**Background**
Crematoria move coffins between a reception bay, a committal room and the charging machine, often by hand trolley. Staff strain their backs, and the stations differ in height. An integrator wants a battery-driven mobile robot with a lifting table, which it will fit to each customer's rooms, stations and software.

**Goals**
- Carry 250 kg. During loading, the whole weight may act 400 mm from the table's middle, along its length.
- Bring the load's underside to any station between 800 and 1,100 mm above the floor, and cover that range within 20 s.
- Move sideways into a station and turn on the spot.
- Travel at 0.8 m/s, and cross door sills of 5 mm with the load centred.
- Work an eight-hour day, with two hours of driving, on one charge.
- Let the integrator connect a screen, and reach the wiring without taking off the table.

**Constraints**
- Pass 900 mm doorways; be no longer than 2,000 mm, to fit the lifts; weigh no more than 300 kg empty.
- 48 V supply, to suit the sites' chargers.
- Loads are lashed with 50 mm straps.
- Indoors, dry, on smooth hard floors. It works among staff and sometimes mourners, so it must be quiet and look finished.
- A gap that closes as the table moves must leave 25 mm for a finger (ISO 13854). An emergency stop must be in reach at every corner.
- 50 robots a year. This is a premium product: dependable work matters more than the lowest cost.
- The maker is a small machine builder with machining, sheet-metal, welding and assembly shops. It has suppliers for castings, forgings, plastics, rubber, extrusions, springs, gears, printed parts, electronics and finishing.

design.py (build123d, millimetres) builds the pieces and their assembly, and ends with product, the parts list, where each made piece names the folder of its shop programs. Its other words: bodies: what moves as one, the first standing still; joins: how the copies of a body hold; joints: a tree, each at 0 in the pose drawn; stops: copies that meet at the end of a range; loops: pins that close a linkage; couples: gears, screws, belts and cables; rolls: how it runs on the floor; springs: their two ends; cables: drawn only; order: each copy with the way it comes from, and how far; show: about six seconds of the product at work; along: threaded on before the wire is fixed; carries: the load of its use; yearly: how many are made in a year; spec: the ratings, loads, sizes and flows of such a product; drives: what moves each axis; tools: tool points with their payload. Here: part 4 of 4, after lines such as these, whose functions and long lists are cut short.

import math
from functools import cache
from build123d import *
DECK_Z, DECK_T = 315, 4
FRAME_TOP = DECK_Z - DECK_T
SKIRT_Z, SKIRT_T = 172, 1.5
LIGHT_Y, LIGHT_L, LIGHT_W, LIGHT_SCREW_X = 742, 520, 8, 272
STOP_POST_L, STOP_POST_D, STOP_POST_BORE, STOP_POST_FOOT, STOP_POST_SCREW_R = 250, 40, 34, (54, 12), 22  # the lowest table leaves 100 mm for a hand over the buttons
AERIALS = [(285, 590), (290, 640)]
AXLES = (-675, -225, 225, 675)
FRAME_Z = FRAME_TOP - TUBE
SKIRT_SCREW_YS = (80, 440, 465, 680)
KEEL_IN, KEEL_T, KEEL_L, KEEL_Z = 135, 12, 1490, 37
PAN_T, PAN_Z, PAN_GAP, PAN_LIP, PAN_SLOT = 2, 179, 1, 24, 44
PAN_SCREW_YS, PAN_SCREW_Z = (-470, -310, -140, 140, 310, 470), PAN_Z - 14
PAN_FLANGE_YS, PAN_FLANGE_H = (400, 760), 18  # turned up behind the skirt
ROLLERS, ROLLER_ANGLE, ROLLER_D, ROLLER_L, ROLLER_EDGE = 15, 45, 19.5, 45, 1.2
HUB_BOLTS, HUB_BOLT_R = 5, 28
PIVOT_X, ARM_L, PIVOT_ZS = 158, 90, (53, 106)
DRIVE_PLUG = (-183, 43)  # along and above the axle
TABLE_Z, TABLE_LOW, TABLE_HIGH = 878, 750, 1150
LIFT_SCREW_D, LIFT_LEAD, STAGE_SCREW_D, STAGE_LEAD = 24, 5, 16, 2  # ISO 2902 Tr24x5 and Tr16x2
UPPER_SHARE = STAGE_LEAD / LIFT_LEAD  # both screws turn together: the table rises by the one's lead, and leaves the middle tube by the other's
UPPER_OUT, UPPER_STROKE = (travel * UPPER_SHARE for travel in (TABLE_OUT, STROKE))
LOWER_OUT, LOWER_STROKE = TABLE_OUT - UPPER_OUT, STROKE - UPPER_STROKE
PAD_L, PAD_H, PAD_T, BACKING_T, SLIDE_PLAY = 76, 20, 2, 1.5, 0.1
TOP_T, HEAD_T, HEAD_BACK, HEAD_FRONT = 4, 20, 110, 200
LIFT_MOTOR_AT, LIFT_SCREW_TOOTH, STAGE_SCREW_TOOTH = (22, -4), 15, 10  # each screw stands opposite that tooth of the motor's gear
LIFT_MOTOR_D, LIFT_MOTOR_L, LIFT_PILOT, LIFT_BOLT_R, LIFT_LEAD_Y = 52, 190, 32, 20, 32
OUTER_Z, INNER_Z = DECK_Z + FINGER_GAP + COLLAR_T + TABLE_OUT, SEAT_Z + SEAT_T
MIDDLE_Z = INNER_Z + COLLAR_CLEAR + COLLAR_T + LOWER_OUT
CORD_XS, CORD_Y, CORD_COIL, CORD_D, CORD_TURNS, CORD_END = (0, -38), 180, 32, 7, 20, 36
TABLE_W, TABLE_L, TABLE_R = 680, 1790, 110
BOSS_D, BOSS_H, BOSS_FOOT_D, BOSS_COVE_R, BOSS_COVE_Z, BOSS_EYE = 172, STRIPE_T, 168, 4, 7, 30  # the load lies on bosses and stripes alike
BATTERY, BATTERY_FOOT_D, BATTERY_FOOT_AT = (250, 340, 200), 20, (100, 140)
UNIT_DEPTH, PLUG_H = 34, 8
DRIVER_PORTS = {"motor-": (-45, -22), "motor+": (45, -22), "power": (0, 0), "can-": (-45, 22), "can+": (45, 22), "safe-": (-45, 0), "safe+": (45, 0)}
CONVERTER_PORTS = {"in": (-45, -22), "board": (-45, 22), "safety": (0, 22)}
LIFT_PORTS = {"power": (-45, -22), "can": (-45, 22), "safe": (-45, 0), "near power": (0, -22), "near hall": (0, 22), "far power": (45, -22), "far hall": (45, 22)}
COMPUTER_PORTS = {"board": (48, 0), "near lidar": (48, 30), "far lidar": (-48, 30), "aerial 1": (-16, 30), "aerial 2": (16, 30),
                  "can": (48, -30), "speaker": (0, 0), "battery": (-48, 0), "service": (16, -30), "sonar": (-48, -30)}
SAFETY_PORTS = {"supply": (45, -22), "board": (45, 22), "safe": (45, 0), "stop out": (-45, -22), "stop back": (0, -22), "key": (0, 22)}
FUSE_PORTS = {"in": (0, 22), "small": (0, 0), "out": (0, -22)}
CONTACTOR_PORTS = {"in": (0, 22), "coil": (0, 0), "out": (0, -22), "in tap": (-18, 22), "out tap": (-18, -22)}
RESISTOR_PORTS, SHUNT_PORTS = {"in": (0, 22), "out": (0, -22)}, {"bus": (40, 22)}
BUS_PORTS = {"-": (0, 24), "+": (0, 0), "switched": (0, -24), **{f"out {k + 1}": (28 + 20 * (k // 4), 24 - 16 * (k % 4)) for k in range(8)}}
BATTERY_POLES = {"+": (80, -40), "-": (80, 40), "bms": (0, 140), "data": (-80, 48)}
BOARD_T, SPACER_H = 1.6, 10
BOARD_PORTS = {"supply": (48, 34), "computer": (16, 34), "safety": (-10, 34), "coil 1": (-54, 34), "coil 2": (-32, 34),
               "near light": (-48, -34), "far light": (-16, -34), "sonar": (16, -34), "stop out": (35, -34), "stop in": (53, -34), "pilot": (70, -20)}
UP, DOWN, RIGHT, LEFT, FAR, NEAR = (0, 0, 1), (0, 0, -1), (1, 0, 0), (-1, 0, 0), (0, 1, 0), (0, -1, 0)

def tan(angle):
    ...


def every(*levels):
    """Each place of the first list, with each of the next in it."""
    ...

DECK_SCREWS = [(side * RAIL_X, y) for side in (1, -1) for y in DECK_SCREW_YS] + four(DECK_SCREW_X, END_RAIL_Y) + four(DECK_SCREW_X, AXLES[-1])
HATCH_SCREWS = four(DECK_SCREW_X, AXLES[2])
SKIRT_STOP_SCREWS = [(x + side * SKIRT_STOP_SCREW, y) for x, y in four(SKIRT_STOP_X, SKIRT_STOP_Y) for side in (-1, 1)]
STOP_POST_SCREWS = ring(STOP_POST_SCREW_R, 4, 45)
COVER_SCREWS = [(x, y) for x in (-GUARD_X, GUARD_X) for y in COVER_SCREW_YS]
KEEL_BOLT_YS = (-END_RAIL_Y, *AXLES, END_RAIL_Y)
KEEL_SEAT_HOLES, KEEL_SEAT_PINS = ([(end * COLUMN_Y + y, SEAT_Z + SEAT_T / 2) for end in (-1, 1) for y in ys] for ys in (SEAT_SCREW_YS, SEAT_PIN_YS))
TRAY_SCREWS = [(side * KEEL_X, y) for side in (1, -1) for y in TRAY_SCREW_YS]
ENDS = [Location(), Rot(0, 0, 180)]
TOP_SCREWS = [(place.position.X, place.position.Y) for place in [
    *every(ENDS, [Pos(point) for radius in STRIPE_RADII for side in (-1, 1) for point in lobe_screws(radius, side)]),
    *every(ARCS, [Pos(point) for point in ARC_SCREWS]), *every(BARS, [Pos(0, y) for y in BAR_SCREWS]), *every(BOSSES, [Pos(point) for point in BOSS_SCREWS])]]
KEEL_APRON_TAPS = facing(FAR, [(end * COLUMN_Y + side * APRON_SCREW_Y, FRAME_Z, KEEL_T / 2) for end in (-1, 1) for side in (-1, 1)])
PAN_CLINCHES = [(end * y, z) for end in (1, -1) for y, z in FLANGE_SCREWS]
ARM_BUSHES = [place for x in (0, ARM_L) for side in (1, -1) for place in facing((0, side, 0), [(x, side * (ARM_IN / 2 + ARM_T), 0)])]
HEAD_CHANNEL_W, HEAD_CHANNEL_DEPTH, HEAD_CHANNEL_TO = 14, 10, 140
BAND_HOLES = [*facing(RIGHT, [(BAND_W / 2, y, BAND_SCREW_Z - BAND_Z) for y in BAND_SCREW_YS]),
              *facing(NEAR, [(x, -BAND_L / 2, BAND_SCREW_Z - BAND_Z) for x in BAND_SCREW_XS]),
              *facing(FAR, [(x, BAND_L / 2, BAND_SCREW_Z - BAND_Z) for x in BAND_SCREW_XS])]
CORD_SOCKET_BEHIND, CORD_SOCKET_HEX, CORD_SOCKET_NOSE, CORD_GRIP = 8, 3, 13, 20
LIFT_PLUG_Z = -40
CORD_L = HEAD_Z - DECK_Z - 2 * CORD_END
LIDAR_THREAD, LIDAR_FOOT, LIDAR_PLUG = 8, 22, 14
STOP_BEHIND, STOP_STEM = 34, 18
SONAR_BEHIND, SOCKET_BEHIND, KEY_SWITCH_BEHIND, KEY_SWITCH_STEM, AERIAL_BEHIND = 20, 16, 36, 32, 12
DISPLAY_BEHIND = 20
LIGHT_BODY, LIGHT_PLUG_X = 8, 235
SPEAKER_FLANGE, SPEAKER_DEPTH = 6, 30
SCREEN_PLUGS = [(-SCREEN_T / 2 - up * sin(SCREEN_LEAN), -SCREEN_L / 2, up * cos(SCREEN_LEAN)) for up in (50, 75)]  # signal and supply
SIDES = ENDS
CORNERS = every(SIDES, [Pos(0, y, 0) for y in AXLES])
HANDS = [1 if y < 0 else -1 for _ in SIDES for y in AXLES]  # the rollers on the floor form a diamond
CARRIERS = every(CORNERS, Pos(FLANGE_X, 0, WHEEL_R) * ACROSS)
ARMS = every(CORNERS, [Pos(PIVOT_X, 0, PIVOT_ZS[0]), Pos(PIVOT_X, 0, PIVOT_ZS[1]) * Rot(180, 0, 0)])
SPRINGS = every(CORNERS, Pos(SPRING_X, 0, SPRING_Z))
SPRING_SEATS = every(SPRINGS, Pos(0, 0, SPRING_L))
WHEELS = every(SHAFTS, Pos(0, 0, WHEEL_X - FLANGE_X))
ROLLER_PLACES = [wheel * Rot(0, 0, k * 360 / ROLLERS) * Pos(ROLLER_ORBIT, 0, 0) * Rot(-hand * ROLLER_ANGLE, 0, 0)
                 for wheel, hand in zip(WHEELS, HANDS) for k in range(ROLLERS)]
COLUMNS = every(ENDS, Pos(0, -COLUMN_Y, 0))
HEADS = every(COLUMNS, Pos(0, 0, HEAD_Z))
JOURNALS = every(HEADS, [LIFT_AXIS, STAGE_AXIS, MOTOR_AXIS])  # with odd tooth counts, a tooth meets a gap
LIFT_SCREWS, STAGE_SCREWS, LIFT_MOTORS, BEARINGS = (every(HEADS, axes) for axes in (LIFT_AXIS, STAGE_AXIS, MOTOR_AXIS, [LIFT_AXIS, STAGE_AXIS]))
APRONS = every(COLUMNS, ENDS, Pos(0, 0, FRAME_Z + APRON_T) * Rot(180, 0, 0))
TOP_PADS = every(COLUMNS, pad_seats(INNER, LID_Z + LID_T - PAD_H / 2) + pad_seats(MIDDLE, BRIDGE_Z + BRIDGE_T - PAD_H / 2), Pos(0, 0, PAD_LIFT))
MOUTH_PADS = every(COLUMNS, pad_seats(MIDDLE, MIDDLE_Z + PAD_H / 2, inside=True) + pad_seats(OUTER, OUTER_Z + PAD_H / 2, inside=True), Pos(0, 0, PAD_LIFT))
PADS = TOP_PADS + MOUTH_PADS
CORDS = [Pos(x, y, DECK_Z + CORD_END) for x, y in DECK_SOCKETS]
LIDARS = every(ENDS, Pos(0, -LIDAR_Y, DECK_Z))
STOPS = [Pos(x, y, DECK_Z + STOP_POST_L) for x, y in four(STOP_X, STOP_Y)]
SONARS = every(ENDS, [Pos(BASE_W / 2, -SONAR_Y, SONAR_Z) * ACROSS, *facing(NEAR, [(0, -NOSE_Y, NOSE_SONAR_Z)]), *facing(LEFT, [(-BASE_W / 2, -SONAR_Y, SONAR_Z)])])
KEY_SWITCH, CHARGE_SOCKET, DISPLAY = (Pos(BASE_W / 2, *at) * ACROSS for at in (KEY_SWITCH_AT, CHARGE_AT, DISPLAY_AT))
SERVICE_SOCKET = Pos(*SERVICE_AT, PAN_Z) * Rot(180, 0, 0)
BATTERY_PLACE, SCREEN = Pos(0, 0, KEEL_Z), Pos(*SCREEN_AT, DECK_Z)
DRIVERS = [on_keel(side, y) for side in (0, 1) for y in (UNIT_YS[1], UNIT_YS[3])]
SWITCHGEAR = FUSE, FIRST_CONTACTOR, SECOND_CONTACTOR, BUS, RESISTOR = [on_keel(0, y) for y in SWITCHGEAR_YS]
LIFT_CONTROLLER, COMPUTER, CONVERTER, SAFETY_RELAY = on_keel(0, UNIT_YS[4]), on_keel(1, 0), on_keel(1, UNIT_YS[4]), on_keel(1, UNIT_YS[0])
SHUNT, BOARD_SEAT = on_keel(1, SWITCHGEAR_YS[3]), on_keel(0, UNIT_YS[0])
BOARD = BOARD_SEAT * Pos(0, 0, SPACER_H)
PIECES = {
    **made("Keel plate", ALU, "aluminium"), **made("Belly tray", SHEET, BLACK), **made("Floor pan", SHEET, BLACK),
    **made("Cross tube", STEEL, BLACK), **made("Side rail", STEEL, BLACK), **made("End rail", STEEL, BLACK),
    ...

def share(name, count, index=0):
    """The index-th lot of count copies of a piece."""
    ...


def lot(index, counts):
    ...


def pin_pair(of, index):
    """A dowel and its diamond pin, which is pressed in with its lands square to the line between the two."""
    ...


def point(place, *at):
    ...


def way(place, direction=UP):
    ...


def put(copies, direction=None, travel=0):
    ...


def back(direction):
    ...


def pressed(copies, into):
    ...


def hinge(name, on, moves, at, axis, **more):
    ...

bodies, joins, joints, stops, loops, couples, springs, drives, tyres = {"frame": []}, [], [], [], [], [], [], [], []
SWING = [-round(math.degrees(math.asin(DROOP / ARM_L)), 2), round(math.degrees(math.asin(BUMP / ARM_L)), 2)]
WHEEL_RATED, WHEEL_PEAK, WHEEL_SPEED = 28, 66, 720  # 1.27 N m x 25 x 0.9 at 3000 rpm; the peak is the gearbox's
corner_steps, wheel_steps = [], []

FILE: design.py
for i, (corner, hand) in enumerate(zip(CORNERS, HANDS)):
    n, out, along = i + 1, way(corner, RIGHT), way(corner, FAR)
    plates = share("Right wheel plate" if hand > 0 else "Left wheel plate", 2, HANDS[:i].count(hand))
    lower, upper, carrier, wheel = (f"{name} {n}" for name in ("lower arm", "upper arm", "carrier", "wheel"))
    arm_steps = []
    for k, body in enumerate((lower, upper)):
        arm, bushes = f"Suspension arm-{2 * i + k + 1}", share("Arm bush", 4, 2 * i + k)
        bodies[body] = [arm, *bushes]
        joins += [[bush, arm, "press"] for bush in bushes]
        arm_steps += [{"group": body, "steps": [put(arm), *[put(bushes[side::2], back(way(ARMS[2 * i + k] * ARM_BUSHES[side])), 8) for side in (0, 1)]]},
                      put(f"@{body}", (DOWN, UP)[k], 40),
                      *[put(share("Outer pivot", 2, 2 * i + k)[side], direction, 30) for side, direction in enumerate((along, back(along)))]]
    bodies[carrier] = lot(i, {"Wheel carrier": 1, "Wheel drive": 1, "Drive screw": 4, "Outer pivot": 4, "Spring rod": 1, "Rod washer": 1, "Rod screw": 1, "Bump sleeve": 1})
    bodies[wheel] = plates + lot(i, {"Wheel shaft": 1, "Wheel key": 1, "Hub": 1, "Hub dowel": 2, "Hub cap": 1, "Cap screw": 1, "Hub screw": 2 * HUB_BOLTS,
                                     "Roller axle": ROLLERS, "Axle nut": ROLLERS})
    joints += [hinge(f"suspension {n}", "frame", lower, point(corner, PIVOT_X, 0, PIVOT_ZS[0]), back(along), range=SWING),
               hinge(f"knuckle {n}", lower, carrier, point(corner, PIVOT_X + ARM_L, 0, PIVOT_ZS[0]), along),
               hinge(upper, "frame", upper, point(corner, PIVOT_X, 0, PIVOT_ZS[1]), back(along)),
               hinge(wheel, carrier, wheel, point(WHEELS[i]), list(RIGHT))]
    joins += [[f"Bump sleeve-{n}", f"Spring rod-{n}", "press"], *pressed(pin_pair("Bracket", i), f"Pivot bracket-{n}"), *pressed(share("Hub dowel", 2, i), f"Hub-{n}")]
    loops.append({"between": [upper, carrier], "at": point(corner, PIVOT_X + ARM_L, 0, PIVOT_ZS[1]), "axis": along})
    stops += [{"joint": f"suspension {n}", "at": end, "between": [f"{piece}-{n}", f"Spring seat-{n}"]} for end, piece in zip(SWING, ("Rod washer", "Bump sleeve"))]
    springs.append({"copy": f"Spring-{n}", "from": [carrier, point(SPRINGS[i])], "to": ["frame", point(SPRING_SEATS[i])]})
    drives.append({"joint": wheel, "by": [f"Wheel drive-{n}", f"Wheel shaft-{n}"], "rated": WHEEL_RATED, "peak": WHEEL_PEAK, "speed": WHEEL_SPEED, "brake": True})
    tyres.append([wheel, *share("Roller tread", ROLLERS, i)])
    # A corner is built on the bench, and slid in from the side
    corner_steps += [
        {"group": f"bracket {n}", "steps": [put(f"Pivot bracket-{n}"), put(pin_pair("Bracket", i), back(out), 12)]},
        put(f"@bracket {n}", out, 30), put(share("Bracket screw", 4, i), out, 35),
        {"group": f"corner {n}", "steps": [
            put([f"Wheel drive-{n}", f"Wheel shaft-{n}"]), put(f"Wheel key-{n}", DOWN, 8), put(f"Wheel carrier-{n}", out, 125), put(share("Drive screw", 4, i), out, 25),
            *arm_steps, put(f"Spring rod-{n}", UP, 20), put(f"Bump sleeve-{n}", UP, 50), put(f"Spring-{n}", UP, 130), put(f"Rod washer-{n}", UP, 5), put(f"Rod screw-{n}", UP, 15)]},
        put(f"@corner {n}", out, 280),
        *[put(share("Inner pivot", 4, i)[side::2], direction, 30) for side, direction in enumerate((along, back(along)))]]
    steps = [put(f"Hub-{n}")]
    for k, direction in enumerate((out, back(out))):
        steps += [put(f"Hub dowel-{2 * i + k + 1}", direction, 10), put(plates[k], direction, 20), put(share("Hub screw", HUB_BOLTS, 2 * i + k), direction, 15)]
    for k in range(i * ROLLERS, (i + 1) * ROLLERS):
        place, roller = ROLLER_PLACES[k], f"roller {k + 1}"
        core, tread, *bushes = bodies[roller] = lot(k, {"Roller core": 1, "Roller tread": 1, "Roller bush": 2})
        joins += [[tread, core, "overmould"], *pressed(bushes, core)]
        joints.append(hinge(roller, wheel, roller, point(place), way(place)))
        steps += [{"group": roller, "steps": [put(core), put(tread, way(place), 50),
                                              put(bushes[0], way(place), 12), put(bushes[1], way(place, DOWN), 12)]},
                  put(f"@{roller}", way(place, RIGHT), 25), put(f"Roller axle-{k + 1}", way(place, DOWN), 65), put(f"Axle nut-{k + 1}", way(place), 12)]
    wheel_steps += [{"group": wheel, "steps": steps}, put(f"@{wheel}", out, 60), put(f"Hub cap-{n}", out, 10), put(f"Cap screw-{n}", out, 35)]

# ---------------------------------------------------------------- columns
# The motor's gear turns both screws 1:1. The lift screw carries the table on the lid through the whole stroke; the stage screw only keeps
# the middle tube in step, which rises by the difference of their leads. The ranges end at the hard stops, and the limit switches cut in OVERTRAVEL before them.
UPPER_RANGE, LOWER_RANGE = [-UPPER_OUT, UPPER_STROKE - UPPER_OUT], [-LOWER_OUT, LOWER_STROKE - LOWER_OUT]
LOWEST, HIGHEST = ((z - TABLE_Z) * UPPER_SHARE for z in (TABLE_LOW, TABLE_HIGH))
# Both screws hang in ball bearings. Lifting 4000 N takes 7.7 + 0.3 N m in their threads at a friction of 0.1, and 8.4 of the motor's 9.5 N m
# with gears and bearings; 300 rpm are 25 mm/s. The joint is the upper stage, which goes 2/5 as far as the table.
LIFT_RATED, LIFT_PEAK = (round(newtons / UPPER_SHARE) for newtons in (4000, 5000))
LIFT_SPEED = 300 / 60 * STAGE_LEAD
PATTERN = {"Middle stripe": 1, "Side stripe": 2, "Inner branch": 2, "Middle branch": 2, "Outer branch": 2, "End arc": 4, "Side bar": 2, "Boss": 2}
TABLE = {"Table top": 1, "Table beam": 2, "Table rung": 5, "Table end": 2, "Table tie": 4, "Gear guard": 4, "Rivet nut": 8, "Table washer": 8, "Table bolt": 8,
         "Band": 2, "Band screw": 2 * len(BAND_HOLES), **PATTERN, "Stripe screw": len(TOP_SCREWS),
         "Head cover": 2, "Cover screw": 2 * len(COVER_SCREWS)}
bodies["table"] = lot(0, TABLE)


TOP_RINGS = len(TOP_PADS) // 4


def adjusters(index, count=8):
    """The index-th lot of set screws: first those of lids and bridges, then those of the mouths."""
    return (share("Top adjuster", 2 * len(TOP_PADS)) + share("Mouth adjuster", 2 * len(MOUTH_PADS)))[index * count:(index + 1) * count]


def glides(index):
    """The index-th ring of four pads, with their backings and adjusters."""
    return lot(index, {"Glide pad": 4, "Pad backing": 4}) + adjusters(index)


def fit_adjusters(index):
    """They are set with a thread-locker that lets them be turned again."""
    return [put(adjusters(k, 2), way(PADS[k], UP if index < TOP_RINGS else DOWN), 10) for k in range(4 * index, 4 * index + 4)]


def fit_glides(index):
    steps, inside = [], index >= TOP_RINGS
    for k in range(4 * index, 4 * index + 4):
        normal = way(PADS[k])
        steps += [{"group": f"glide {k + 1}", "steps": [put(f"Glide pad-{k + 1}"), put(f"Pad backing-{k + 1}", back(normal), 6)]},
                  {"put": [f"@glide {k + 1}"], "path": [[6 * value for value in normal], *inside * [[0, 0, -2 * PAD_H]]]}]
    return steps


column_steps, apron_steps, head_steps = [], [], []
for i, end in enumerate(("near", "far")):
    n, column, across = i + 1, COLUMNS[i], way(COLUMNS[i], RIGHT)
    stage, spindle, timer, rotor = (f"{end} {name}" for name in ("stage", "lift screw", "stage screw", "motor"))
    turning = [lot(3 * i + k, {"Gear shim": 1, "Gear key": 1, "Lift gear": 1, "Gear washer": 1, "Gear screw": 1}) for k in range(3)]
    dowels, head_sockets = [pin_pair("Tube", 4 * i + k) for k in range(4)], share("Cord socket", 2, 2 + i)
    lid_pads, bridge_pads, middle_pads, outer_pads = (2 * i + k for k in (0, 1, TOP_RINGS, TOP_RINGS + 1))
    (upper_collar, lower_collar), inner_rings = share("Stop collar", 2, i), share("Bearing inner ring", 2, i)
    bodies["table"] += lot(i, {"Outer tube": 1, "Outer collar": 1, "Column head": 1, "Head screw": 4, "Bearing outer ring": 2, "Bearing retainer": 2, "Retainer screw": 4,
                               "Lift motor": 1, "Motor screw": 4, "Coiled cord": 2})
    bodies["table"] += share("Collar screw", 4, 2 * i + 1) + dowels[3] + glides(outer_pads) + head_sockets + share("Cord plug", 2, 2 + i)
    bodies[stage] = lot(i, {"Middle tube": 1, "Middle collar": 1, "Bridge": 1, "Bridge screw": 4, "Stage nut": 1}) + share("Nut screw", 2, 2 + i)
    bodies[stage] += share("Collar screw", 4, 2 * i) + dowels[2] + glides(middle_pads) + glides(bridge_pads)
    bodies[spindle] = [f"Lift screw-{n}", upper_collar, lower_collar, f"Collar nut-{n}", inner_rings[0], *turning[0]]
    bodies[timer] = [f"Stage screw-{n}", f"Bearing shim-{n}", inner_rings[1], *turning[1]]
    bodies[rotor] = [f"Lift shaft-{n}", *turning[2]]
    for pins, plate in zip(dowels, ("Column seat", "Lid", "Bridge", "Column head")):
        joins += pressed(pins, f"{plate}-{n}")
    for pads, padded in ((lid_pads, "Lid"), (bridge_pads, "Bridge"), (middle_pads, "Middle tube"), (outer_pads, "Outer tube")):
        joins += pressed(share("Glide pad", 4, pads), f"{padded}-{n}")
    joins += pressed(pin_pair("Seat", 2 * i) + pin_pair("Seat", 2 * i + 1), f"Column seat-{n}")
    joints.append({"name": stage, "type": "slide", "on": "frame", "moves": stage, "at": point(column, 0, 0, MIDDLE_Z), "axis": list(UP), "range": LOWER_RANGE})
    if i == 0:
        joints.append({"name": "lift", "type": "slide", "on": stage, "moves": "table", "at": point(column, 0, 0, OUTER_Z), "axis": list(UP), "range": UPPER_RANGE})
    joints += [hinge(body, "table", body, point(JOURNALS[3 * i + k]), list(UP)) for k, body in enumerate((spindle, timer, rotor))]
    couples += [{"follows": spindle, "drive": "lift", "ratio": 360 / STAGE_LEAD, "between": [f"Lift screw-{n}", f"Lift nut-{n}"], "unit": True},
                {"follows": rotor, "drive": spindle, "ratio": -1, "between": [turning[2][2], turning[0][2]]},
                {"follows": timer, "drive": rotor, "ratio": -1, "between": [turning[1][2], turning[2][2]]},
                {"follows": stage, "drive": timer, "ratio": (LIFT_LEAD - STAGE_LEAD) / 360, "between": [f"Stage nut-{n}", f"Stage screw-{n}"], "unit": True}]
    hard_stops = [[upper_collar, f"Lift nut-{n}"], [lower_collar, f"Lid-{n}"]]
    stops += [{"joint": joint, "at": at, "between": between} for joint, ends in [(stage, LOWER_RANGE), ("lift", UPPER_RANGE)][:2 - i] for at, between in zip(ends, hard_stops)]
    drives.append({"joint": "lift", "by": [f"Lift motor-{n}", f"Lift shaft-{n}"], "rated": LIFT_RATED, "peak": LIFT_PEAK, "speed": LIFT_SPEED, "brake": True})
    # The column is built round its lift screw; the tubes go on from below, so that no pad has to pass another
    column_steps.append([
        {"group": f"{end} column", "steps": [
            put(f"Lift screw-{n}"),
            {"group": f"{end} lid", "steps": [put(f"Lid-{n}"), put(dowels[1], DOWN, 8), put(f"Lift nut-{n}", UP, 10), put(share("Nut screw", 2, i), UP, 25),
                                              *fit_adjusters(lid_pads), *fit_glides(lid_pads)]},
            put(f"@{end} lid", DOWN, 375), put(lower_collar, DOWN, 30), put(f"Collar nut-{n}", DOWN, 20),
            put(f"Inner tube-{n}", DOWN, 320), put(share("Lid screw", 4, i), UP, 40),
            {"group": f"{end} middle tube", "steps": [put(f"Middle tube-{n}"), *fit_glides(middle_pads)]},
            put(f"@{end} middle tube", DOWN, 685),
            {"group": f"{end} bridge", "steps": [put(f"Bridge-{n}"), put(dowels[2], DOWN, 8), put(f"Stage nut-{n}", DOWN, 25), put(share("Nut screw", 2, 2 + i), DOWN, 25),
                                                 *fit_adjusters(bridge_pads), *fit_glides(bridge_pads)]},
            put(f"@{end} bridge", UP, 150), put(share("Bridge screw", 4, i), UP, 40), put(f"Stage screw-{n}", UP, 160),
            put(f"Middle collar-{n}", DOWN, 95), put(share("Collar screw", 4, 2 * i), DOWN, 20),
            {"group": f"{end} outer tube", "steps": [put(f"Outer tube-{n}"), *fit_glides(outer_pads)]},
            put(f"@{end} outer tube", DOWN, 770), put(f"Outer collar-{n}", DOWN, 430), put(share("Collar screw", 4, 2 * i + 1), DOWN, 20),
            *fit_adjusters(middle_pads), *fit_adjusters(outer_pads),
            {"group": f"{end} seat", "steps": [put(f"Column seat-{n}"), put(dowels[0], UP, 8),
                                               *[put(pin_pair("Seat", 2 * i + k), direction, 12) for k, direction in enumerate((across, back(across)))]]},
            put(f"@{end} seat", DOWN, 10), put(share("Foot screw", 4, i), DOWN, 35)]},
        put(f"@{end} column", LEFT, 15)])
    apron_steps += [put(f"Column apron-{k + 1}", way(APRONS[k], FAR), 75) for k in (2 * i, 2 * i + 1)]
    head_steps += [
        put([upper_collar, f"Bearing shim-{n}"], UP, 55),
        {"group": f"{end} head", "steps": [
            put([f"Lift motor-{n}", f"Lift shaft-{n}"]), put(turning[2][0], UP, 25), put(turning[2][1], across, 10), put(f"Column head-{n}", UP, 45),
            put(share("Motor screw", 4, i), UP, 35), *[put(lot(k, {"Bearing outer ring": 1, "Bearing inner ring": 1}), DOWN, 20) for k in (2 * i, 2 * i + 1)],
            put(share("Bearing retainer", 2, i), DOWN, 10), put(share("Retainer screw", 4, i), DOWN, 15), put(dowels[3], DOWN, 8), put(head_sockets, DOWN, 15)]},
        put(f"@{end} head", UP, 240), put(share("Head screw", 4, i), UP, 40)]
    for k, (shim, key, *_) in enumerate(turning[:2]):
        head_steps += [put(shim, UP, 25), {"put": [key], "path": [[3 * v for v in way(JOURNALS[3 * i + k], RIGHT)], [0, 0, 30]]}]
    for *_, gear, washer, screw in turning:
        head_steps += [put(gear, UP, 30), put(washer, UP, 5), put(screw, UP, 15)]
springs += [{"copy": f"Coiled cord-{k + 1}", "from": ["frame", point(place)], "to": ["table", point(place, 0, 0, CORD_L)]} for k, place in enumerate(CORDS)]

# ---------------------------------------------------------------- joins
# The frame is MIG welded; the table's tubes are TIG welded to each other and stitched under its top.
joins += [[cross, rail, "weld"] for cross in share("Cross tube", 4) for rail in share("Side rail", 2)]
joins += [[rung, beam, "weld"] for rung in share("Table rung", 5) for beam in share("Table beam", 2)]
joins += [[tube, "Table top-1", "weld"] for tube in share("Table beam", 2) + share("Table end", 2)]
joins += [[tie, f"Table {tube}", "weld"] for k, tie in enumerate(share("Table tie", 4)) for tube in (("rung-1", "end-1"), ("rung-5", "end-2"))[k // 2]]
joins += [[guard, f"Table rung-{rung}", "weld"] for k, guard in enumerate(share("Gear guard", 4)) for rung in ((1, 2), (4, 5))[k // 2]]
joins += [[nut, f"Table rung-{rung}", "crimp"] for nut, rung in zip(share("Rivet nut", 8), (1, 1, 2, 2, 5, 5, 4, 4))]
joins += [join for k in (0, 1) for join in pressed(share("Clinch nut", len(PAN_CLINCHES), k), f"Floor pan-{k + 1}")]
joins += [[buffer, "Battery strap-1", "glue"] for buffer in share("Strap buffer", 2)]
joins += [[cord, plug, "clamp"] for cord, plug in zip(share("Coiled cord", 4), share("Cord plug", 4, 1))]
joins += [["Display-1", "Far skirt-1", "snap"], ["Display glass-1", "Display-1", "glue"]]
joins += [["Keyboard-1", "Hatch-1", "rests"], ["Keyboard-1", "Deck-1", "rests"], ["Screen-1", "Deck-1", "rests"]]


# ---------------------------------------------------------------- order of assembly
def both_sides(name, count, travel):
    return [put(share(name, count, k), direction, travel) for k, direction in enumerate((RIGHT, LEFT))]


def panel(copies, nut, place, travel=40):
    return [put(copies, way(place), travel), put(nut, way(place, DOWN), travel)]


def stop_post(k):
    """The button's nut goes up the post before that stands on the deck."""
    return [{"group": f"stop {k + 1}", "steps": [put(f"Stop post-{k + 1}"),
                                                 *panel(lot(k, {"Stop switch": 1, "Stop knob": 1}), f"Panel nut-{k + 1}", STOPS[k], STOP_POST_L)]},
            put(f"@stop {k + 1}", UP, 40), put(share("Post screw", len(STOP_POST_SCREWS), k), DOWN, 15)]


def floor_pan(k, out, *fittings):
    """It goes in over the wheels, and is then raised behind the skirt."""
    return [{"group": f"pan {k + 1}", "steps": [put(f"Floor pan-{k + 1}"), put(share("Clinch nut", len(PAN_CLINCHES), k), back(out), 5), *fittings]},
            {"put": [f"@pan {k + 1}"], "path": [[0, 0, SKIRT_Z - 1 - PAN_Z - PAN_FLANGE_H], [380 * value for value in out]]}]


# The deck is plugged in from the open sides, and the skirts from below; the floor pans close the wiring last
order = [
    put("Keel plate-1"), *column_steps[0], *column_steps[1], put("Keel plate-2", LEFT, 15), *both_sides("Seat screw", len(KEEL_SEAT_HOLES), 30),
    put("Belly tray-1", DOWN, 150), put(share("Tray screw", len(TRAY_SCREWS)), DOWN, 15), *apron_steps, put(share("Apron screw", 2 * len(KEEL_APRON_TAPS)), UP, 15),
    put(share("Wheel driver", 2, 0) + ["Lift controller-1", "Fuse holder-1", "Precharge resistor-1", "Bus block-1"] + share("Contactor", 2) + share("Board spacer", 4), RIGHT, 20),
    put(share("Wheel driver", 2, 1) + ["Computer-1", "Converter-1", "Safety relay-1", "Shunt regulator-1"], LEFT, 20), put("Control board-1", RIGHT, 10),
    put([copy for k in (0, 1, 4) for copy in share("Box screw", 4, k)] + share("Switchgear screw", 2 * len(SWITCHGEAR)) + share("Board screw", 4), RIGHT, 15),
    put([copy for k in (2, 3, 5, 6, 7) for copy in share("Box screw", 4, k)] + share("Switchgear screw", 2, len(SWITCHGEAR)), LEFT, 15),
    {"group": "ladder", "steps": [put("Side rail-1"), put(share("Cross tube", 4), LEFT, 10), put("Side rail-2", LEFT, 10),
                                  put(share("Spring seat", 8), DOWN, 10), put(share("Spring seat screw", 16), UP, 45)]},
    put("@ladder", UP, 640), put(share("End rail", 2), UP, 10), put(share("Keel bolt", 2 * len(KEEL_BOLT_YS)), UP, 50), put(share("Hanger", 4), DOWN, 10),
    *corner_steps, *wheel_steps,
    {"group": "deck", "steps": [
        put("Deck-1"), *[put(lot(k, {"Lidar base": 1, "Lidar head": 1}), UP, 20) for k in range(2)], put(share("Lidar screw", 6), DOWN, 15),
        *[step for k in range(4) for step in stop_post(k)],
        put(share("Light bar", 2), DOWN, 10), put(share("Light screw", 4), DOWN, 15), put(share("Aerial", 2), UP, 15), put(share("Aerial nut", 2), DOWN, 15),
        put(share("Cord socket", 4), UP, 12), put(share("Skirt stop", 4), DOWN, 10), put(share("Block screw", len(SKIRT_STOP_SCREWS)), UP, 15)]},
    put("@deck", UP, 600), put(share("Deck screw", len(DECK_SCREWS)), UP, 15),
    {"group": "near skirt", "steps": [put("Near skirt-1"), *[step for k in (0, 1, 2) for step in panel(f"Sonar-{k + 1}", f"Sensor nut-{k + 1}", SONARS[k])]]},
    {"group": "far skirt", "steps": [put("Far skirt-1"), *[step for k in (3, 4, 5) for step in panel(f"Sonar-{k + 1}", f"Sensor nut-{k + 1}", SONARS[k])],
                                     *panel("Charge socket-1", "Sensor nut-7", CHARGE_SOCKET), *panel(["Key switch-1", "Key knob-1"], "Panel nut-5", KEY_SWITCH),
                                     put(["Display-1", "Display glass-1"], RIGHT, 25)]},
    put("@near skirt", NEAR, 900), put("@far skirt", FAR, 900), *both_sides("Skirt screw", 2 * len(SKIRT_SCREW_YS), 12),
    *floor_pan(0, RIGHT, *panel("Service socket-1", "Sensor nut-8", SERVICE_SOCKET)), *floor_pan(1, LEFT),
    *both_sides("Pan screw", len(PAN_SCREW_YS), 15), *both_sides("Flange screw", len(PAN_CLINCHES), 12), put(share("Hanger screw", 4), DOWN, 15),
    put("Battery-1", UP, 285), {"group": "strap", "steps": [put("Battery strap-1"), put(share("Strap buffer", 2), DOWN, 5)]},
    put("@strap", UP, 85), put(share("Strap screw", 2), UP, 50),
    {"group": "hatch", "steps": [put("Hatch-1"), put("Speaker-1", DOWN, 10), put(share("Speaker screw", 3), UP, 12)]},
    put("@hatch", UP, 40), put(share("Deck screw", len(DECK_SCREWS + HATCH_SCREWS))[len(DECK_SCREWS):], UP, 15),
    *head_steps, put(share("Cord plug", 4, 0), UP, 15), put(share("Cord plug", 4, 1), DOWN, 15), {"put": share("Coiled cord", 4), "in_place": "threaded"},
    {"group": "table", "steps": [
        put("Table top-1"), put(share("Table beam", 2) + share("Table end", 2), DOWN, 10), put(share("Table rung", 5), DOWN, 35),
        put(share("Table tie", 4) + share("Gear guard", 4), DOWN, 35), put(share("Rivet nut", 8), DOWN, 20),
        put(lot(0, PATTERN), UP, 10), put(share("Stripe screw", len(TOP_SCREWS)), DOWN, 20), put("Band-1", RIGHT, 350), put("Band-2", LEFT, 350),
        *[put([copy for copy, place in zip(share("Band screw", TABLE["Band screw"]), every(SIDES, BAND_HOLES)) if way(place) == list(direction)], direction, 12)
          for direction in (RIGHT, LEFT, NEAR, FAR)]]},
    put("@table", UP, 40), put(share("Table washer", 8), DOWN, 5), put(share("Table bolt", 8), DOWN, 40), put(share("Head cover", 2), UP, 20), put(share("Cover screw", 2 * len(COVER_SCREWS)), UP, 15),
    put(["Keyboard-1", "Screen-1"], UP, 10),
]


def plug(place, x, y, z, lead_out=32, direction=UP):
    """Where a cable leaves a terminal, and where it may first turn."""
    start = Vector(point(place, x, y, z))
    return [start, start + Vector(way(place, direction)) * lead_out]


def socket(place, sockets, name, lead_out=32):
    return plug(place, *sockets[name], UNIT_DEPTH + PLUG_H, lead_out)

def board_socket(name, lead_out):
    return plug(BOARD, *BOARD_PORTS[name], BOARD_T, lead_out)


def behind(place, depth, lead_out=26, aside=0):
    return plug(place, 0, aside, -depth, lead_out, DOWN)


def stop_button(k, aside, lead_out=26):
    """Its cables first run down the post."""
    return behind(STOPS[k], STOP_BEHIND, STOP_POST_L + lead_out, aside)


def lead(d, colour, start, end, *via, on="frame", first=None):
    """A cable from plug to plug; each corner of its way is rounded to 3.3 diameters."""
    corners = [*start, *map(Vector, via), *reversed(end)]
    legs = [(b - a).normalized() for a, b in zip(corners, corners[1:])]
    stations = [(corners[0], legs[0])]
    for corner, before, after in zip(corners[1:], legs, legs[1:]):
        reach = 3.3 * d * tan(before.get_angle(after) / 2)
        stations += [(corner - before * reach, before), (corner + after * reach, after)]
    stations.append((corners[-1], legs[-1]))
    return {"d": d, "finish": f"{colour} rubber",
            "through": [[first if first and k < 2 else on, [round(v, 2) for v in at], [round(v, 4) for v in heading]] for k, (at, heading) in enumerate(stations)]}


OVER, LOW = (FRAME_Z + FRAME_TOP) / 2, PAN_Z + 9  # cables cross between the keel plates' tops and the deck, or lie on the pans
LANE = 232  # and run along inside or outside the springs
CHANNEL = HEAD_T - HEAD_CHANNEL_DEPTH / 2


def fuse(name, lead_out):
    return socket(FUSE, FUSE_PORTS, name, lead_out)


def contactor(k, name, lead_out):
    return socket((FIRST_CONTACTOR, SECOND_CONTACTOR)[k], CONTACTOR_PORTS, name, lead_out)


def safety(name, lead_out):
    return socket(SAFETY_RELAY, SAFETY_PORTS, name, lead_out)


def lift(name, lead_out):
    return socket(LIFT_CONTROLLER, LIFT_PORTS, name, lead_out)


def bus(name, lead_out):
    return socket(BUS, BUS_PORTS, name, lead_out)


def driver(k, name, lead_out):
    return socket(DRIVERS[k], DRIVER_PORTS, name, lead_out)


def computer(name, lead_out):
    return socket(COMPUTER, COMPUTER_PORTS, name, lead_out)


def pole(name):
    return plug(BATTERY_PLACE, *BATTERY_POLES[name], BATTERY[2] + PLUG_H, OVER - KEEL_Z - BATTERY[2] - PLUG_H)


# Rails
#   48 V drives   battery (150 A, 250 A for 10 s) > 160 A slow fuse > two 200 A contactors in series > 250 A bus block, all on 25 mm2 singles;
#                 bus block > four wheel drivers (2 x 25 A peak each) and the lift controller (2 x 12 A peak). Rated 95 A, all peaks together 224 A;
#                 bus block > shunt regulator (40 A), on the drives' side of the contactors
#   48 V always   20 A fuse > bus block > converter and charging socket; the key switch opens the battery's protection board
#   24 V, 10 A    converter > control board > computer, light bars, near sonars, and through the safety relay both contactor coils (3 A);
#                 computer > far sonars; converter > safety relay > the drivers' logic and the eight brakes (4 A)
#   5 V           control board: its own controller; computer: lidars and the service screen
# Each wheel motor, with its brake and encoder, hangs on one channel of its quarter's driver by a hybrid cable.
# Each lift motor hangs on the lift controller by two coiled cords: power, and Hall sensors with limit switches.
# Stop: the four buttons are one two-channel loop to the safety relay. One yellow cable runs from it through all drivers and the lift controller,
# with quick stop, both channels of safe torque off, 24 V and brake release. A button ramps the drives down at once; 0.6 s later the relay
# takes their torque off, closes the brakes and drops both contactors. It resets only by the key, and only while both mirror contacts are shut.
# Start: the first contactor closes, the drivers' 6 mF charge through the 10 ohm resistor across the second (5 A at most), and that closes 0.5 s later.
# Both channels of the loop also pass a relay on the board. It drops if the computer falls silent for 0.1 s, and while the charging plug bridges
# the socket's pilot pins. Either acts as a button does, so the contactors never open before the drives have stopped.
# Braking: the laden robot holds 240 J at full speed. What the battery doesn't take, the shunt regulator burns from 60 V up; the drivers bear 80 V.
# The key's release position opens the brakes with the contactors off, from battery or charger, so that the robot can be pushed.
# The computer commands drivers and lift controller over one CAN line. The battery's display and the key switch hang on its protection board,
# which also tells the computer its state of charge and charging current.
# Drivers, converter and shunt regulator give their heat to the keel plates; there is no fan. No cable crosses over the battery but its own, the speaker's and the shunt regulator's.
# Cables are tied to the frame's tubes and the keel plates every 150 mm; the ties are left out
cables = [
    lead(10, "red", pole("+"), fuse("in", 43), (232, BATTERY_POLES["+"][1], OVER)),
    lead(10, "black", pole("-"), bus("-", 43), (232, BATTERY_POLES["-"][1], OVER)),
    lead(10, "red", fuse("out", 34), contactor(0, "in", 34)),
    lead(10, "red", contactor(0, "out", 34), contactor(1, "in", 34)),
    lead(10, "red", contactor(1, "out", 34), bus("switched", 34)),
    lead(6, "red", fuse("small", 62), bus("+", 62), (251, 0, 270)),
    *[lead(4, "red", socket(RESISTOR, RESISTOR_PORTS, name, out), contactor(1, f"{name} tap", out), (x, -70, z)) for name, out, x, z in (("in", 76, 265, 262), ("out", 50, 239, 200))],
    lead(9, "orange", bus("out 4", 56), driver(0, "power", 56), (245, 60, 196), (245, -250, 196)),
    lead(9, "orange", bus("out 7", 23), driver(1, "power", 19), (248, 280, 216)),
    lead(9, "orange", bus("out 6", 32), driver(2, "power", 43), (221, 178, OVER), (-232, 178, OVER), (-232, 200, 222)),
    lead(9, "orange", bus("out 2", 75), driver(3, "power", 77), (253, -178, OVER), (-164, -178, OVER), (-238, -174, 237)),
    lead(7, "orange", bus("out 5", 28), socket(SHUNT, SHUNT_PORTS, "bus", 34), (217, 120, OVER), (-223, 120, OVER)),
    lead(7, "orange", bus("out 8", 18), lift("power", 22), (225, 215, 212), (216, 450, 200)),
    lead(6, "orange", bus("out 1", 78), socket(CONVERTER, CONVERTER_PORTS, "in", 23), (261, -187, OVER), (-146, -187, OVER), (-180, -227, 188)),
    lead(6, "orange", bus("out 3", 110), behind(CHARGE_SOCKET, SOCKET_BEHIND, 40)),
    lead(3, "yellow", board_socket("pilot", 20), behind(CHARGE_SOCKET, SOCKET_BEHIND, 38, 5), (315, -300, 245), (320, -40, 185)),
    lead(6, "red", socket(CONVERTER, CONVERTER_PORTS, "board", 43), board_socket("supply", 73), (-232, -450, OVER), (232, -450, OVER)),
    lead(6, "red", socket(CONVERTER, CONVERTER_PORTS, "safety", 111), safety("supply", 106)),
    lead(5, "grey", board_socket("computer", 45), computer("board", 25), (204, -475, OVER), (-180, -475, OVER), (-223, -285, 254), (-218, -120, 237)),
    *[lead(4, "red", board_socket(f"coil {k + 1}", out), contactor(k, "coil", back_in)) for k, (out, back_in) in enumerate(((145, 113), (141, 108)))],
    lead(6, "yellow", board_socket("safety", 75), safety("board", 125), (234, -490, OVER), (-314, -490, OVER), (-314, -430, 262)),
    lead(5, "yellow", safety("stop out", 105), stop_button(3, -5)),
    lead(5, "yellow", stop_button(3, 5), stop_button(2, 5), (-LANE, 822, 255), (LANE, 822, 255)),
    lead(5, "yellow", stop_button(2, -5, 45), board_socket("stop in", 120), (322, 0, 244), (322, -360, 215)),
    lead(5, "yellow", board_socket("stop out", 95), stop_button(1, 5, 45), (305, -700, 240)),
    lead(5, "yellow", stop_button(1, -5), stop_button(0, -5), (LANE, -822, 255), (-LANE, -822, 255)),
    lead(5, "yellow", stop_button(0, 5, 16), safety("stop back", 110), (-351, 0, 218)),
    lead(4, "yellow", safety("key", 55), behind(KEY_SWITCH, KEY_SWITCH_BEHIND, 30, 4), (-244, 480, OVER), (299, 480, OVER)),
    lead(6, "yellow", safety("safe", 22), driver(2, "safe-", 22)),
    lead(6, "yellow", driver(2, "safe+", 22), driver(3, "safe-", 23), (-217, 0, 225)),
    lead(6, "yellow", driver(3, "safe+", 55), driver(0, "safe-", 55), (-244, -418, OVER), (244, -418, OVER)),
    lead(6, "yellow", driver(0, "safe+", 140), driver(1, "safe-", 140)),
    lead(6, "yellow", driver(1, "safe+", 22), lift("safe", 22)),
    lead(4, "blue", board_socket("near light", 60), plug(Location(), LIGHT_PLUG_X, -LIGHT_Y, FRAME_TOP - LIGHT_BODY, 40, DOWN)),
    lead(4, "blue", board_socket("far light", 145), plug(Location(), LIGHT_PLUG_X, LIGHT_Y, FRAME_TOP - LIGHT_BODY, 90, DOWN), (304, 710, 190)),
    lead(5, "black", computer("near lidar", 50), behind(LIDARS[0], LIDAR_PLUG, 32), (-239, -832, 269)),
    lead(5, "black", computer("far lidar", 50), behind(LIDARS[1], LIDAR_PLUG, 32), (-239, 832, 269)),
    *[lead(3, "black", computer(f"aerial {k + 1}", out), plug(Location(), *AERIALS[k], DECK_Z - AERIAL_BEHIND, 32, DOWN), (x, y, OVER), (turn, y, OVER), (turn, y + 5, z), (turn, AERIALS[k][1] - 30, z))
      for k, (out, x, y, turn, z) in enumerate(((37, -225, 188, 184, 278), (43, -228, 193, 210, 273)))],
    lead(3, "black", computer("speaker", 26), plug(Location(), 0, 0, FRAME_TOP - SPEAKER_DEPTH, 18, DOWN), (-215, -40, OVER), (-110, -40, OVER), (-60, -30, 263)),
    lead(5, "black", computer("service", 70), behind(SERVICE_SOCKET, SOCKET_BEHIND, 65), (-259, -196, OVER), (310, -196, OVER)),
    lead(4, "purple", computer("can", 30), driver(3, "can-", 30)),
    lead(4, "purple", driver(3, "can+", 30), driver(0, "can-", 30), (-219, -432, OVER), (219, -432, OVER)),
    lead(4, "purple", driver(0, "can+", 16), driver(1, "can-", 16), (205, -200, 272), (205, 200, 272)),
    lead(4, "purple", driver(1, "can+", 30), driver(2, "can-", 30), (219, 440, OVER), (-219, 440, OVER)),
    lead(4, "purple", driver(2, "can+", 30), lift("can", 43), (-219, 290, OVER), (232, 290, OVER)),
    lead(4, "grey", board_socket("sonar", 40), behind(SONARS[0], SONAR_BEHIND, 16, 2)),
    lead(4, "grey", computer("sonar", 40), behind(SONARS[3], SONAR_BEHIND, 30, 2), (-282, 190, 191), (-323, 260, 187)),
    lead(4, "grey", pole("bms"), behind(DISPLAY, DISPLAY_BEHIND, 40), (305, BATTERY_POLES["bms"][1], OVER), (305, 180, 250)),
    lead(4, "grey", pole("data"), computer("battery", 20), (-209, 30, OVER)),
    lead(4, "grey", behind(DISPLAY, DISPLAY_BEHIND, 20, 12), behind(KEY_SWITCH, KEY_SWITCH_BEHIND, 16, -4)),
]
for i, end in enumerate(ENDS):
    right, nose, left = SONARS[3 * i:3 * i + 3]
    cables += [lead(4, "grey", behind(side, SONAR_BEHIND, 16, -2), behind(nose, SONAR_BEHIND, 45, 2 - 4 * k), point(end, x * 298, -700, 228), point(end, x * 129, -826, 238))
               for k, (side, x) in enumerate(((right, 1), (left, -1)))]
    for k, name in enumerate(("power", "hall")):
        x, window, low = CORD_XS[k], AXLES[1 + i] + (-12, 14)[k], LOW + 8 * k * (1 + i)
        deck = plug(COLUMNS[i], x, CORD_Y, DECK_Z - CORD_SOCKET_BEHIND, DECK_Z - CORD_SOCKET_BEHIND - low, DOWN)
        under = lift(f"{('near', 'far')[i]} {name}", ((27, 35), (21, 61))[i][k])
        cables += [lead(6, "black", deck, under, (deck[1].X, window, low), (under[1].X, window, low), (under[1].X, under[1].Y - 100, low)),
                   lead(5, "black", plug(HEADS[i], x, CORD_Y, CORD_SOCKET_BEHIND, 22), plug(LIFT_MOTORS[i], 2.7 - 5.4 * k, LIFT_LEAD_Y, LIFT_PLUG_Z, CHANNEL - LIFT_PLUG_Z),
                        *[point(HEADS[i], LIFT_MOTOR_AT[0] + 2.7 - 5.4 * k, y, z) for y, z in ((150 - 6 * k, 30), (115, CHANNEL))], on="table")]
for i, corner in enumerate(CORNERS):
    cables.append(lead(8, "orange", plug(CARRIERS[i], 0, DRIVE_PLUG[1], DRIVE_PLUG[0], 36, FAR), driver(i // 2, ("motor-", "motor+")[i % 2], 31),
                       point(corner, 45, 0, 155), point(corner, 45, 0, 206), point(corner, 208, 0, 226), first=f"carrier {i + 1}"))
cables += [lead(8, "#3a3a3a", plug(SERVICE_SOCKET, 0, -1.5, 0.5, 77), plug(SCREEN, *SCREEN_PLUGS[0], 45, NEAR), (378, -140, 95), (378, -215, 190), (378, -120, 270), (378, -165, 340)),
           lead(3, "#9a9a9a", plug(SERVICE_SOCKET, 0, 4, 0.5, 30), plug(SCREEN, *SCREEN_PLUGS[1], 50, NEAR), (385, -90, 150), (385, -160, 250), (372, -215, 335))]

PAYLOAD = 250

product = {
    "name": "Omnidirectional lifting-table carrier",
    "yearly": 50,
    "pieces": PIECES,
    "bodies": bodies,
    "joins": joins,
    "joints": joints,
    "stops": stops,
    "loops": loops,
    "couples": couples,
    "springs": springs,
    "drives": drives,
    "rolls": {"along": list(FAR), "wheels": tyres},
    "tools": [{"on": "Table top-1", "at": [0, 0, TABLE_Z + BOSS_H], "payload_kg": PAYLOAD}],
    "carries": [{"on": lot(0, PATTERN), "newtons": round(PAYLOAD * 9.81)}],
    "cables": cables,
    "order": order,
    "show": [{"move": {"lift": LOWEST}, "seconds": 1.5}, {"light": True, "seconds": 0.3}, {"move": {"roll": -700}, "seconds": 1.5},
             {"move": {"lift": HIGHEST}, "seconds": 2}, {"move": {"lift": 0, "roll": 0}, "seconds": 1.5}],
    "spec": {"grams": 240000, "volts": 48, "size": [TABLE_L, 782, TABLE_Z + BOSS_H]},
}
